**Hand-over after the visit to a dealer in small lathes**

The dealer wants a live (revolving) centre under its own label: a tailstock centre whose point turns with the work. Its customers turn shafts and tubes on light lathes, and their fixed centres burn. It would take 10,000 a year.

- **Fit:** Morse 2 quills to ISO 296, without tang: 17.780 mm at the gauge line, narrowing 0.04995 mm per mm, with 64 mm of shank behind the line. Winding the quill back must eject it. The point enters 60° centre holes to DIN 332.
- **Loads:** 350 N sideways at the point together with 1,200 N endwise, for 500 hours at 2,000 rpm. Top speed is 4,000 rpm. Some users wind the handwheel hard, so 3,500 N endwise at standstill must do no harm.
- **Accuracy:** the point runs out by 0.015 mm at most.
- **Room:** at most 90 mm from gauge line to tip, and 45 mm across. Tools must get close to the work, so nothing may be wider than 20 mm within 28 mm of the tip.
- **Mass:** 600 g at most; it is fitted with one hand over the bed.
- **Surroundings:** coolant, chips and grinding dust. Users won't adjust or grease it. A small repair shop must be able to renew what wears inside.
- **Cost:** €20 ex works at most, packed.

We have sawing, CNC turning and milling, gear cutting, presses, heat treatment, surface and cylindrical grinding, blackening and an assembly room. Our regular suppliers cover castings, forgings, stampings, mouldings, plating, fasteners and standard machine elements.

The designer's answer:

**What the tailstock and the work ask**

1. **Design loads.** I add about 15% to the brief's running loads and size for 400 N sideways and 1,400 N endwise. The work touches the cone 28.8 mm ahead of the head's front face, which is my datum; distances below run back from it.

2. **Rolling bearings.** A bronze bush would be cheapest. At 2,000 rpm a 20 mm journal slides at 2.1 m/s, and 861 N (decision 3) on 20 x 14 mm is 3.1 MPa. The product, 6.4 MPa·m/s, is several times what porous bronze stands.

**Holding an overhung point in a short head**

3. **Two ball bearings in the head, one needle bearing in the shank.** The ball bearings' common middle lies at 15 mm and the needles' at 53 mm. The needles carry 400 x 43.8 / 38 = 461 N, and the front pair 400 + 461 = 861 N.
   - *The front pair alone* stands 7 mm apart. The first bearing would see 400 x 47.3 / 7 = 2,700 N. With a rating of 4.0 kN it lasts (4.0 / 2.7)³ = 3.25 million turns, or 27 hours at 2,000 rpm.
   - *A rear ball bearing inside a longer head* uses up the whole 90 mm and puts the bearings 30.5 mm apart. The front one then carries 400 x (1 + 40.3 / 30.5) = 928 N, and the head sticks out 10.5 mm further.

4. **Thin 6804 bearings, 20 x 32 x 7.** The 6002 has the same 32 mm outside and a higher rating, but a 15 mm bore. A 15 mm journal has (15 / 20)⁴ = 0.32 of the bending stiffness, and an overhung point needs stiffness more. If one 6804 took all 861 N, it would still reach (4.0 / 0.861)³ = 100 million turns, or 830 hours.

5. **A 40 mm head.** The brief allows 45 mm, which would take larger bearings. That adds up to π/4 x (45² − 40²) x 41 = 13.7 cm³, or 107 g of steel, to a 510 g centre and could break the 600 g limit.

**Taking the handwheel's push**

6. **A separate thrust ball bearing, 51103.** The thin ball bearings should carry little more than 1 kN endwise. The 51103 has a static rating of about 21 kN. Push runs from the spindle's 25 mm collar through it to a ground floor at 35 mm. The bore continues 2 mm behind the ball bearings' outer rings, so they meet no shoulder and take none of the push.

7. **A wave spring instead of adjustment.** It is 3.8 mm high when free, 2 mm as fitted, and has 50 N/mm: 1.8 x 50 = 90 N. It presses through the ball bearings and collar onto the thrust bearing, which takes up end play and keeps the thrust balls rolling at idle. A stack 0.3 mm long or short changes this to 105 or 75 N, so nothing is matched or shimmed.

**The three pieces we make**

8. **Housing: head and shank in one, 42CrMo4 at 40 to 42 HRC.** A shank pressed into a head would put a joint where bending is high. The weakest section is the 17 mm neck round the 11.98 mm needle seat. Bending there is 861 x 27.5 mm = 23.7 N m, on a section modulus of 363 mm³: 65 MPa, plus 12 MPa from the end load. Even doubled for the 1 mm fillet at the head, that is far below the yield of about 1,000 MPa.

9. **Spindle: one piece of 100Cr6 at 58 to 60 HRC.** The point must resist wear, and the same hardness lets the needles run straight on its 8 mm tail. That saves an inner ring and serves the cost aim. The nose is 18 mm across and stands out 32.5 mm. The weakest section is the 7.5 mm undercut before the needle race: 461 x 6.5 mm = 3.0 N m, or 72 MPa. The 0.5 mm fillet about doubles that, and the bending reverses at every turn; hardened 100Cr6 stands at least 400 MPa of it.

10. **Cap: C45, M35 x 1, tightened against a shoulder.** The 32 mm bearings must pass the thread. With M34 and the same chamfers no shoulder would be left. M36 would thin the head to 1.75 mm at the thread relief; M35 leaves 2.25 mm.

11. **Two barriers against chips and coolant.** The cap's 18.8 mm hole leaves 0.4 mm round the nose and holds back chips. Behind it a greased lip runs on the ground nose, at 3.8 m/s at top speed, which suits NBR.

**Run-out without precision bearings**

12. **The cone is ground last, turning in its own bearings.** Ordinary raceways may throw the point by an estimated 0.03 mm, twice the limit. Precision bearings would cost more in every centre; one last cut removes the error.

**Making**

- **Housing:** turned from 42 mm bar in two chuckings. A forging would save chips but needs dies, and every seat would still be turned. After hardening and blackening, taper and lands are ground between centres, then bore, floor and needle seat in one holding on the taper. This asks for a centre hole in the tail and reliefs at the neck, bore end and thread end. The two 0.5 mm deep bands stay black, so only 22 of the head's 41 mm are ground.
- **Spindle:** turned from 26 mm bar and hardened. Nose, seats and collar are ground in one holding. It needs a tail centre hole, undercuts at the shoulders and stock on the cone.
- **Cap:** thread, seating face and seal seat are cut in one chucking, so they run true to each other. It is then faced, drilled and blackened.
- **Bought:** two open 6804 bearings, one 51103, one HK 0810 needle bearing, a wave spring for a 32 mm bore, an 18 x 24 x 3 NBR seal, 2 cm³ of lithium grease and low-strength threadlocker.
- **Spare:** the whole cartridge, put together as in steps 2 and 3 below. Its cone is ground in a master housing, and it is sold greased and oiled.

**Assembly**

1. Press the needle bearing into the shank and grease it.
2. Press both ball bearings over the point, up to the collar, and grease them.
3. Press the thrust bearing's shaft washer on from the tail; add cage and housing washer, held by grease.
4. Push this cartridge into the housing by hand, down to the floor.
5. Lay in the wave spring.
6. Press the seal into the cap, pack it with grease, and screw the cap home to 10 N m with threadlocker.
7. Grind the cone in a master socket, run in, measure run-out and oil.

**Check against the brief**

| Target | Verdict |
|---|---|
| Morse 2, 64 mm shank, ejection | Met; the quill's screw meets the plain 14 mm tail |
| 60° centre holes | Met for pilot holes of 1 mm and up; the tip has a 0.8 mm flat. Open for the 0.5, 0.63 and 0.8 mm pilots: the flat must become smaller than they are, or the dealer must rule them out, which I have yet to ask |
| 350 N and 1,200 N | Strength met: 77 MPa in the neck, 72 MPa in the spindle, at the higher design loads; with the fillets about 150 MPa in each, against 1,000 MPa yield and 400 MPa in fatigue |
| 500 h at 2,000 rpm | To be tested; the thrust bearing decides, at an estimated 600 to 1,000 h |
| 4,000 rpm | To be tested for heat |
| 3,500 N standing | Met; a sixth of the thrust bearing's static rating, and 31 MPa in the neck |
| Run-out 0.015 mm | To be tested; the grinding aims at 0.01 mm |
| 90 mm from gauge line to tip | Met, 79.5 mm |
| 45 mm across | Met, 40 mm |
| Slim for 28 mm | Met, 18 mm across for 32.5 mm |
| 600 g | Met, about 510 g |
| Coolant, chips and dust | To be tested |
| No adjusting or greasing | Adjustment met by the spring; grease life to be tested |
| Renewable inside | Met in part; the cap unscrews and the cartridge draws out by the nose, but the needle cup needs an inside puller, a worn needle race means a new spindle, and after new ball bearings the cone must be reground in them to hold its run-out. We therefore also sell the whole cartridge as a spare, its cone ready ground; it will cost the user more than loose bearings. Before release, trial swaps into used housings must still show that the point keeps within 0.015 mm |
| 10,000 a year | Not shown; the grinding hours per centre must be worked out and set against our machines' free time |
| €20 | Not costed; served by catalogue bearings, needles on the spindle, bar stock and the last grind. Suppliers' prices, our own work and packing must be added up before release |

**What I accept or leave open**

- The long, slim nose costs stiffness. I estimate up to 0.08 mm of give at the point under both design loads, so this is a centre for light work.
- The thrust bearing also takes part of the side load's moment, which shortens its life.
- A forward pull above 90 N moves the spindle against the spring, by 1.6 mm at most.
- The cap seats on a ring only 0.5 mm wide.
- Ground and blackened steel rust unless kept oiled. We can't count on users for that, so this point stays open: a trial must show that the coolant protects the steel, or head and cap must be plated and the spindle made of stainless bearing steel.

design.py (build123d, millimetres) builds the pieces and their assembly, and ends with product, the parts list, where each made piece names the folder of its shop programs. Its other words: bodies: what moves as one, the first standing still; joins: how the copies of a body hold; joints: a tree, each at 0 in the pose drawn; flexible: thin and springy; order: each copy with the way it comes from, and how far; show: about six seconds of the product at work; stands: false if it is held, hung or bolted down; mounted: what a wall, door or bench holds; part_of: the larger machine; carries: the load of its use; yearly: how many are made in a year; spec: the ratings, loads, sizes and flows of such a product; fills: oil, gas, sand, potting or vacuum in a vessel, not drawn; tolerances: datums, sizes and fits that matter, by piece.

FILE: design.py
"""MT2 live centre. Each piece is built about Z, which runs from the point toward the tail."""
from math import cos, radians, sin, tan

from build123d import *


# Head: three ground lands and two shallow turned bands
HEAD_D, HEAD_L, HEAD_R = 40, 41, 1.5
LAND_L, BAND_L, BAND_DEPTH, BAND_FLANK = 7, 9.5, 0.5, 1
BAND_D = HEAD_D - 2 * BAND_DEPTH
BAND_STARTS = (LAND_L, 2 * LAND_L + BAND_L)
RIB_PITCH, RIB_R, RIB_DEPTH = 0.5, 0.4, 0.08
RIBS = round((BAND_L - 2 * BAND_FLANK) / RIB_PITCH)
CHAMFER, BREAK, LEAD_IN, RAMP = 0.5, 0.2, 0.3, 1

# Shank: Morse 2 taper to ISO 296 / DIN 228, with neither tang nor drawbar thread
GAUGE_D, TAPER, TAPER_OUT, SHANK_L = 17.78, 0.04995, 3.5, 64
NECK_D, NECK_L, NECK_R = 17, 2.5, 1
TAIL_D, TAIL_L, TAIL_R = 14, 6, 0.8
TAPER_FROM = HEAD_L + NECK_L
GAUGE_Z = TAPER_FROM + TAPER_OUT
END_Z = GAUGE_Z + SHANK_L
TAPER_TO = END_Z - TAIL_L
BIG_D, SMALL_D = (GAUGE_D - TAPER * (z - GAUGE_Z) for z in (TAPER_FROM, TAPER_TO))

# Centre hole DIN 332-A 2 x 4.25 for turning and grinding, in the tails of shank and spindle
CENTRE_D, CENTRE_ANGLE = 4.25, 60
PILOT_D, PILOT_L = 2, 4

# Cap: screwed tight against a shoulder in the head, so that there is nothing to adjust
CAP_L, CAP_WALL, CAP_HOLE_D = 6, 2.5, 18.8  # flush with the head
THREAD_D, PITCH, THREAD_CHAMFER = 35, 1, 0.7  # M35 x 1
THREAD_PLAY = 0.1  # on each half's diameter, for 6H and 6g
RELIEF_DEPTH, RELIEF_L = 0.25, 1.5  # run-out for threading tool and wheel
THREAD_L = CAP_L - RELIEF_L
PIN_D, PIN_DEPTH, PIN_CIRCLE = 2.5, 2.5, 29  # for a face spanner
SEAL_D, SEAL_W, SEAL_WALL = 24, 3, 0.8  # shaft seal 18 x 24 x 3
SEAL_GRIP, LIP_GRIP = 0.2, 0.6  # interference in the cap and on the nose

# Wave spring for a 32 bore: 3.8 high when free and 50 N/mm. Its 90 N pass from the cap through the
# front bearings, the spindle's collar and the thrust bearing to the floor, and leave no end play
SPRING_OD, SPRING_ID, SPRING_T, WAVES = 31.6, 24.8, 0.4, 3
SPRING_H, SPRING_PRESS = 2, 0.2  # fitted height, and how far it is drawn into the cap

# Side load: two open 6804 bearings, whose outer rings are a push fit in the 32 H5 bore
BEARING_ID, BEARING_OD, BEARING_W = 20, 32, 7
INNER_RING_D, CAGE_ID, CAGE_OD, CAGE_SINK, RING_EDGE = 23.8, 24.4, 28.4, 0.4, 0.3
BALL_D, BALL_CIRCLE = 3.5, 26
FRONT_Z = CAP_L + SPRING_H
COLLAR_Z = FRONT_Z + 2 * BEARING_W
COLLAR_D, COLLAR_L = 25, 4
BORE_TO = COLLAR_Z + 2  # the outer rings stand clear of the bore's end

# End load: thrust ball bearing 51103 between the collar and the ground floor
THRUST_ID, THRUST_OD, THRUST_H, WASHER_T, WASHER_ID = 17, 30, 9, 2.7, 18
RECESS_D, FLOOR_R = THRUST_OD + 0.5, 0.5  # the housing washer centres itself on the balls
THRUST_Z = COLLAR_Z + COLLAR_L
FLOOR_Z = THRUST_Z + THRUST_H

# Tail bearing: drawn-cup needle bearing HK 0810, pressed into a 12 N6 seat in the shank
NEEDLE_ID, NEEDLE_OD, NEEDLE_W, NEEDLE_Z = 8, 12, 10, 48
CUP_GRIP, NEEDLE_PLAY = 0.02, 0.02  # interference in the seat and play on the spindle
SEAT_D = NEEDLE_OD - CUP_GRIP  # the lower limit of 12 N6, which sizes the cup
SEAT_TO = NEEDLE_Z + NEEDLE_W + 1
SEAT_DRILL_D, SEAT_DRILL_TO = 11.5, SEAT_TO + 1.5

# Spindle: 60 degree point for DIN 332 centre holes, ground last in its own bearings for 0.01 run-out
NOSE_D, NOSE_OUT, POINT_ANGLE, TIP_D = 18, 32.5, 60, 0.8
CONE_L = (NOSE_D - TIP_D) / 2 / tan(radians(POINT_ANGLE / 2))
NOSE_TO = CAP_L + CHAMFER  # behind the seal it rises to the journal
JOURNAL_D, THRUST_SEAT_D = BEARING_ID + 0.01, THRUST_ID + 0.01  # k5 and k6
STEM_D, STEM_R, STEM_Z = 11.5, 1, FLOOR_Z - 1
RACE_Z, SPINDLE_END = NEEDLE_Z - 1.5, NEEDLE_Z + NEEDLE_W + 0.5  # the needles run on the spindle
RACE_D = NEEDLE_ID + 0.004  # the middle of 8 k5
UNDERCUT_L, UNDERCUT_RAMP, UNDERCUT_R = 1.2, 0.5, 0.5

DRILL_ANGLE = 118
UP = (Align.CENTER, Align.CENTER, Align.MIN)


def corner(sketch, r, z):
    """The corner of a half section that lies at radius r and height z."""
    return sketch.vertices().sort_by_distance((r, z))[0]


def drilled(d, depth):
    """Half section of a hole from z = 0 that ends in the drill's point."""
    return [(0, 0), (d / 2, 0), (d / 2, depth), (0, depth + d / 2 / tan(radians(DRILL_ANGLE / 2)))]


def undercut(d, z, side):
    """Half section of the wheel's run-out, where a seat of diameter d lies to that side of its shoulder at z."""
    r = d / 2 - RELIEF_DEPTH
    return [(r, z), (r, z + side * (UNDERCUT_L - UNDERCUT_RAMP)), (d / 2, z + side * UNDERCUT_L)][::side]


def centre_hole():
    """Opens at z = 0 and points toward -z."""
    with BuildPart(mode=Mode.PRIVATE) as hole:
        with BuildSketch(Plane.XZ.rotated((180, 0, 0))):
            Polygon(*drilled(PILOT_D, PILOT_L), align=None)
            Polygon((0, 0), (CENTRE_D / 2, 0), (0, CENTRE_D / 2 / tan(radians(CENTRE_ANGLE / 2))), align=None)
        revolve(axis=Axis.Z)
    return hole.part


def make_housing():
    with BuildPart() as housing:
        # Head, neck, taper and tail
        with BuildSketch(Plane.XZ) as body:
            Polygon((0, 0), (HEAD_D / 2, 0), (HEAD_D / 2, HEAD_L), (NECK_D / 2, HEAD_L),
                    (NECK_D / 2, TAPER_FROM - RAMP), (BIG_D / 2, TAPER_FROM), (SMALL_D / 2, TAPER_TO),
                    (TAIL_D / 2, TAPER_TO + RAMP), (TAIL_D / 2, END_Z), (0, END_Z), align=None)
            chamfer(corner(body, HEAD_D / 2, 0), CHAMFER)
            fillet(corner(body, HEAD_D / 2, HEAD_L), HEAD_R)
            fillet(corner(body, NECK_D / 2, HEAD_L), NECK_R)
            fillet(corner(body, TAIL_D / 2, END_Z), TAIL_R)
        revolve(axis=Axis.Z)
        # Bands
        with BuildSketch(Plane.XZ):
            for start in BAND_STARTS:
                Polygon((HEAD_D / 2, start), (HEAD_D / 2, start + BAND_L), (BAND_D / 2, start + BAND_L - BAND_FLANK),
                        (BAND_D / 2, start + BAND_FLANK), align=None)
                with Locations((BAND_D / 2 - RIB_DEPTH + RIB_R, start + BAND_L / 2)):
                    with GridLocations(0, RIB_PITCH, 1, RIBS):
                        Circle(RIB_R)
        revolve(axis=Axis.Z, mode=Mode.SUBTRACT)
        # Cap thread and shoulder, bearing bore, thrust recess and needle seat
        with BuildSketch(Plane.XZ) as cavity:
            Polygon((0, 0), (THREAD_D / 2 + CHAMFER, 0), (THREAD_D / 2, CHAMFER), (THREAD_D / 2, CAP_L),
                    (BEARING_OD / 2 + LEAD_IN, CAP_L), (BEARING_OD / 2, CAP_L + CHAMFER), (BEARING_OD / 2, BORE_TO),
                    (RECESS_D / 2, BORE_TO), (RECESS_D / 2, FLOOR_Z), (SEAT_D / 2, FLOOR_Z),
                    (SEAT_D / 2, SEAT_TO), (0, SEAT_TO), align=None)
            chamfer([corner(cavity, RECESS_D / 2, BORE_TO), corner(cavity, SEAT_D / 2, FLOOR_Z)], CHAMFER)
            fillet(corner(cavity, RECESS_D / 2, FLOOR_Z), FLOOR_R)
            for d, z in (THREAD_D, CAP_L), (BEARING_OD, BORE_TO):
                with Locations((0, z)):
                    Rectangle(d / 2 + RELIEF_DEPTH, RELIEF_L, align=(Align.MIN, Align.MAX))
            Polygon(*drilled(SEAT_DRILL_D, SEAT_DRILL_TO), align=None)
        revolve(axis=Axis.Z, mode=Mode.SUBTRACT)
        add(Pos(0, 0, END_Z) * centre_hole(), mode=Mode.SUBTRACT)
    return housing.part


def make_spindle():
    seats = (JOURNAL_D, COLLAR_Z, -1), (THRUST_SEAT_D, THRUST_Z, 1), (RACE_D, RACE_Z, 1)
    with BuildPart() as spindle:
        # Point, nose, journal, collar, thrust seat, stem and needle race
        with BuildSketch(Plane.XZ) as body:
            Polygon((0, -NOSE_OUT), (TIP_D / 2, -NOSE_OUT), (NOSE_D / 2, CONE_L - NOSE_OUT), (NOSE_D / 2, NOSE_TO),
                    (JOURNAL_D / 2, FRONT_Z), *undercut(*seats[0]), (COLLAR_D / 2, COLLAR_Z), (COLLAR_D / 2, THRUST_Z),
                    *undercut(*seats[1]), (THRUST_SEAT_D / 2, STEM_Z - RAMP), (THRUST_SEAT_D / 2 - LEAD_IN, STEM_Z),
                    (STEM_D / 2, STEM_Z), (STEM_D / 2, RACE_Z), *undercut(*seats[2]), (RACE_D / 2, SPINDLE_END - RAMP),
                    (RACE_D / 2 - LEAD_IN, SPINDLE_END), (0, SPINDLE_END), align=None)
            fillet([corner(body, d / 2 - RELIEF_DEPTH, z) for d, z, _ in seats], UNDERCUT_R)
            fillet(corner(body, STEM_D / 2, STEM_Z), STEM_R)
            chamfer(corner(body, COLLAR_D / 2, COLLAR_Z), RAMP)  # leaves a shoulder for the inner ring alone
            chamfer([corner(body, COLLAR_D / 2, THRUST_Z), corner(body, STEM_D / 2, RACE_Z)], BREAK)
        revolve(axis=Axis.Z)
        add(Pos(0, 0, SPINDLE_END) * centre_hole(), mode=Mode.SUBTRACT)
    return spindle.part


def make_cap():
    with BuildPart() as cap:
        with BuildSketch(Plane.XZ) as body:
            Polygon((CAP_HOLE_D / 2, 0), (THREAD_D / 2, 0), (THREAD_D / 2, CAP_L), (SEAL_D / 2 + LEAD_IN, CAP_L),
                    (SEAL_D / 2, CAP_WALL + SEAL_W), (SEAL_D / 2, CAP_WALL), (CAP_HOLE_D / 2, CAP_WALL), align=None)
            chamfer(body.vertices().group_by(Axis.X)[-1], THREAD_CHAMFER)
            chamfer(body.vertices().group_by(Axis.X)[0], BREAK)
        revolve(axis=Axis.Z)
        # Spanner holes
        with BuildPart(mode=Mode.PRIVATE) as hole:
            with BuildSketch(Plane.XZ):
                Polygon(*drilled(PIN_D, PIN_DEPTH), align=None)
            revolve(axis=Axis.Z)
        with PolarLocations(PIN_CIRCLE / 2, 2):
            add(hole.part, mode=Mode.SUBTRACT)
    return cap.part


def ring(outside, inside, length):
    with BuildPart(mode=Mode.PRIVATE) as tube:
        Cylinder(outside / 2, length, align=UP)
        Hole(inside / 2)
        chamfer(tube.edges().filter_by(GeomType.CIRCLE), RING_EDGE)
    return tube.part


def make_inner_ring():
    with BuildPart() as inner:
        add(ring(INNER_RING_D, BEARING_ID, BEARING_W))
        with Locations((0, 0, BEARING_W / 2)):
            Torus(BALL_CIRCLE / 2, BALL_D / 2, mode=Mode.SUBTRACT)
    return inner.part


def make_outer_ring():
    """One solid with its cage and its balls, which run in the inner ring's groove"""
    with BuildPart() as outer:
        add(ring(BEARING_OD, CAGE_ID, BEARING_W))
        with Locations((0, 0, 0), (0, 0, BEARING_W - CAGE_SINK)):
            Cylinder(CAGE_OD / 2, CAGE_SINK, align=UP, mode=Mode.SUBTRACT)
        with Locations((0, 0, BEARING_W / 2)):
            Torus(BALL_CIRCLE / 2, BALL_D / 2)
    return outer.part


def make_shaft_washer():
    """One solid with its balls and cage"""
    with BuildPart() as washer:
        add(ring(THRUST_OD, THRUST_ID, WASHER_T))
        with BuildSketch(Plane.XY.offset(WASHER_T)):
            Circle(THRUST_OD / 2 - CHAMFER)
            Circle(WASHER_ID / 2, mode=Mode.SUBTRACT)
        extrude(amount=THRUST_H - 2 * WASHER_T)
    return washer.part


def make_housing_washer():
    return ring(THRUST_OD, WASHER_ID, WASHER_T)


def make_needle_bearing():
    """Cup, cage and needles as one solid"""
    return ring(NEEDLE_OD, NEEDLE_ID + NEEDLE_PLAY, NEEDLE_W)


def make_spring():
    rise = (SPRING_H + SPRING_PRESS - SPRING_T) / 2
    turns = [radians(a) for a in range(0, 360, 10)]
    with BuildLine() as rims:
        for d in SPRING_ID, SPRING_OD:
            Spline([(d / 2 * cos(t), d / 2 * sin(t), rise * (1 - cos(WAVES * t))) for t in turns], periodic=True)
    with BuildPart() as spring:
        add(Solid.extrude(Face.make_surface_from_curves(*rims.edges()), (0, 0, SPRING_T)))
    return spring.part


def make_seal():
    """The lip points outward, against coolant; the hollow before it is packed with grease."""
    rim, lip = (SEAL_D + SEAL_GRIP) / 2, (NOSE_D - LIP_GRIP) / 2
    with BuildPart() as seal:
        with BuildSketch(Plane.XZ):
            Polygon((rim, 0), (rim, SEAL_W), (lip + SEAL_WALL, SEAL_W), (lip, SEAL_WALL),
                    (lip + SEAL_WALL, SEAL_WALL / 2), (lip + 1.75 * SEAL_WALL, SEAL_W - SEAL_WALL),
                    (rim - SEAL_WALL, SEAL_W - SEAL_WALL), (rim - SEAL_WALL, 0), align=None)
        revolve(axis=Axis.Z)
    return seal.part


AXIS_Z = HEAD_D / 2


def along(x):
    """A place on the lathe's axis, x behind the head's front face."""
    return Location((x, 0, AXIS_Z), (0, 90, 0))


if __name__ == "__main__":
    inner_ring, outer_ring = make_inner_ring(), make_outer_ring()
    assembly = Compound(children=[
        along(0) * make_housing(),  # Housing-1
        along(0) * make_spindle(),  # Spindle-1
        along(0) * make_cap(),  # Cap-1
        along(CAP_WALL) * make_seal(),  # Lip seal-1
        along(CAP_L - SPRING_PRESS) * make_spring(),  # Wave spring-1
        along(FRONT_Z) * inner_ring,  # Bearing inner ring-1
        along(FRONT_Z) * outer_ring,  # Bearing outer ring-1
        along(FRONT_Z + BEARING_W) * inner_ring,  # Bearing inner ring-2
        along(FRONT_Z + BEARING_W) * outer_ring,  # Bearing outer ring-2
        along(THRUST_Z) * make_shaft_washer(),  # Thrust bearing shaft washer-1
        along(FLOOR_Z - WASHER_T) * make_housing_washer(),  # Thrust bearing housing washer-1
        along(NEEDLE_Z) * make_needle_bearing(),  # Needle bearing-1
    ])

FRONT, REAR = [-1, 0, 0], [1, 0, 0]
SIDE_LOAD, END_LOAD = 400, 1400  # newtons, light duty
IN_WORK = [CONE_L / 4 - NOSE_OUT, 0, AXIS_Z]
THRUST_BEARING = {"bought": "thrust ball bearing 51103, 17 x 30 x 9", "material": "bearing steel 100Cr6", "finish": "ground steel"}

product = {
    "name": "MT2 live centre",
    "yearly": 10000,
    "part_of": "lathe",
    "stands": False,
    "mounted": ["Housing-1"],  # its taper wedges in the tailstock quill
    "pieces": {
        "Housing": {"folder": "housing", "material": "alloy steel 42CrMo4", "finish": "ground steel",
                    "inside": "blackened steel",
                    "threads": [{"male": False, "d": THREAD_D, "pitch": PITCH, "from": [0, 0, 0], "to": [0, 0, THREAD_L]}]},
        "Spindle": {"folder": "spindle", "material": "bearing steel 100Cr6", "finish": "ground steel"},
        "Cap": {"folder": "cap", "material": "steel C45", "finish": "blackened steel",
                "threads": [{"male": True, "d": THREAD_D, "pitch": PITCH, "from": [0, 0, 0], "to": [0, 0, CAP_L]}]},
        "Bearing inner ring": {"bought": "BEARING 6804"},
        "Bearing outer ring": {"bought": "BEARING 6804"},
        "Thrust bearing shaft washer": {**THRUST_BEARING, "grams": 15},
        "Thrust bearing housing washer": {**THRUST_BEARING, "grams": 9},
        "Needle bearing": {"bought": "drawn-cup needle roller bearing HK 0810, 8 x 12 x 10", "material": "bearing steel 100Cr6",
                           "finish": "steel", "grams": 3},
        "Wave spring": {"bought": "wave spring washer 31.6 x 24.8 x 0.4, free height 3.8, 90 N at 2", "material": "spring steel",
                        "finish": "blackened steel", "flexible": True, "grams": 1},
        "Lip seal": {"bought": "rotary shaft seal 18 x 24 x 3, NBR", "material": "rubber NBR",
                     "finish": "black rubber", "grams": 1},  # its rubber covers a steel case
    },
    "bodies": {
        "housing": ["Housing-1", "Cap-1", "Lip seal-1", "Wave spring-1", "Bearing outer ring-1", "Bearing outer ring-2",
                    "Thrust bearing housing washer-1", "Needle bearing-1"],
        "spindle": ["Spindle-1", "Bearing inner ring-1", "Bearing inner ring-2", "Thrust bearing shaft washer-1"],
    },
    "joins": [
        ["Bearing inner ring-1", "Spindle-1", "press"],
        ["Bearing inner ring-2", "Spindle-1", "press"],
        ["Thrust bearing shaft washer-1", "Spindle-1", "press"],
        ["Needle bearing-1", "Housing-1", "press"],
        ["Lip seal-1", "Cap-1", "press"],
        ["Cap-1", "Housing-1", "glue"],  # low-strength threadlocker, which also seals the thread
    ],
    "joints": [{"name": "revolve", "type": "hinge", "on": "housing", "moves": "spindle",
                "at": [FRONT_Z + BEARING_W, 0, AXIS_Z], "axis": REAR}],
    "order": [
        {"put": ["Housing-1"]},
        {"put": ["Needle bearing-1"], "from": FRONT, "travel": SEAT_DRILL_TO},  # on a stepped mandrel that stops on the floor
        {"group": "cartridge", "steps": [
            {"put": ["Spindle-1"]},
            {"put": ["Bearing inner ring-2", "Bearing outer ring-2"], "from": FRONT, "travel": NOSE_OUT + THRUST_Z},
            {"put": ["Bearing inner ring-1", "Bearing outer ring-1"], "from": FRONT, "travel": NOSE_OUT + THRUST_Z},
            {"put": ["Thrust bearing shaft washer-1", "Thrust bearing housing washer-1"], "from": REAR, "travel": HEAD_L},
        ]},
        {"put": ["@cartridge"], "from": FRONT, "travel": SEAT_DRILL_TO},  # pushed in by hand; it comes out by its nose
        {"put": ["Wave spring-1"], "from": FRONT, "travel": NOSE_OUT + 2 * CAP_L},
        {"group": "closure", "steps": [
            {"put": ["Cap-1"]},
            {"put": ["Lip seal-1"], "from": REAR, "travel": CAP_L},
        ]},
        {"put": ["@closure"], "from": FRONT, "travel": NOSE_OUT + 2 * CAP_L},  # screwed home to 10 N m; then the point is ground
    ],
    "fills": [{"in": "Housing-1", "of": "lithium grease", "litres": 0.002}],  # in all four bearings and on both sides of the lip
    "tolerances": {  # the needle bearing's fits: seat 12 N6, race 8 k5
        "Housing": {"features": [{"at": [SEAT_D / 2, 0, NEEDLE_Z], "size": "H6"}]},
        "Spindle": {"features": [{"at": [RACE_D / 2, 0, NEEDLE_Z], "size": "js5"}]},
    },
    "show": [{"move": {"revolve": 1440}, "seconds": 6, "steady": True}],
    "carries": [{"on": ["Spindle-1"], "newtons": SIDE_LOAD}],
    "spec": {
        "size": [NOSE_OUT + END_Z, HEAD_D, HEAD_D],
        "grams": 510,
        "mates": [["Housing-1", "MT2 shank", [GAUGE_Z, 0, AXIS_Z], REAR]],
        "loads": [{"on": "Spindle-1", "newtons": SIDE_LOAD, "way": [0, 0, -1], "at": IN_WORK},
                  {"on": "Spindle-1", "newtons": END_LOAD, "way": REAR, "at": IN_WORK}],
    },
}
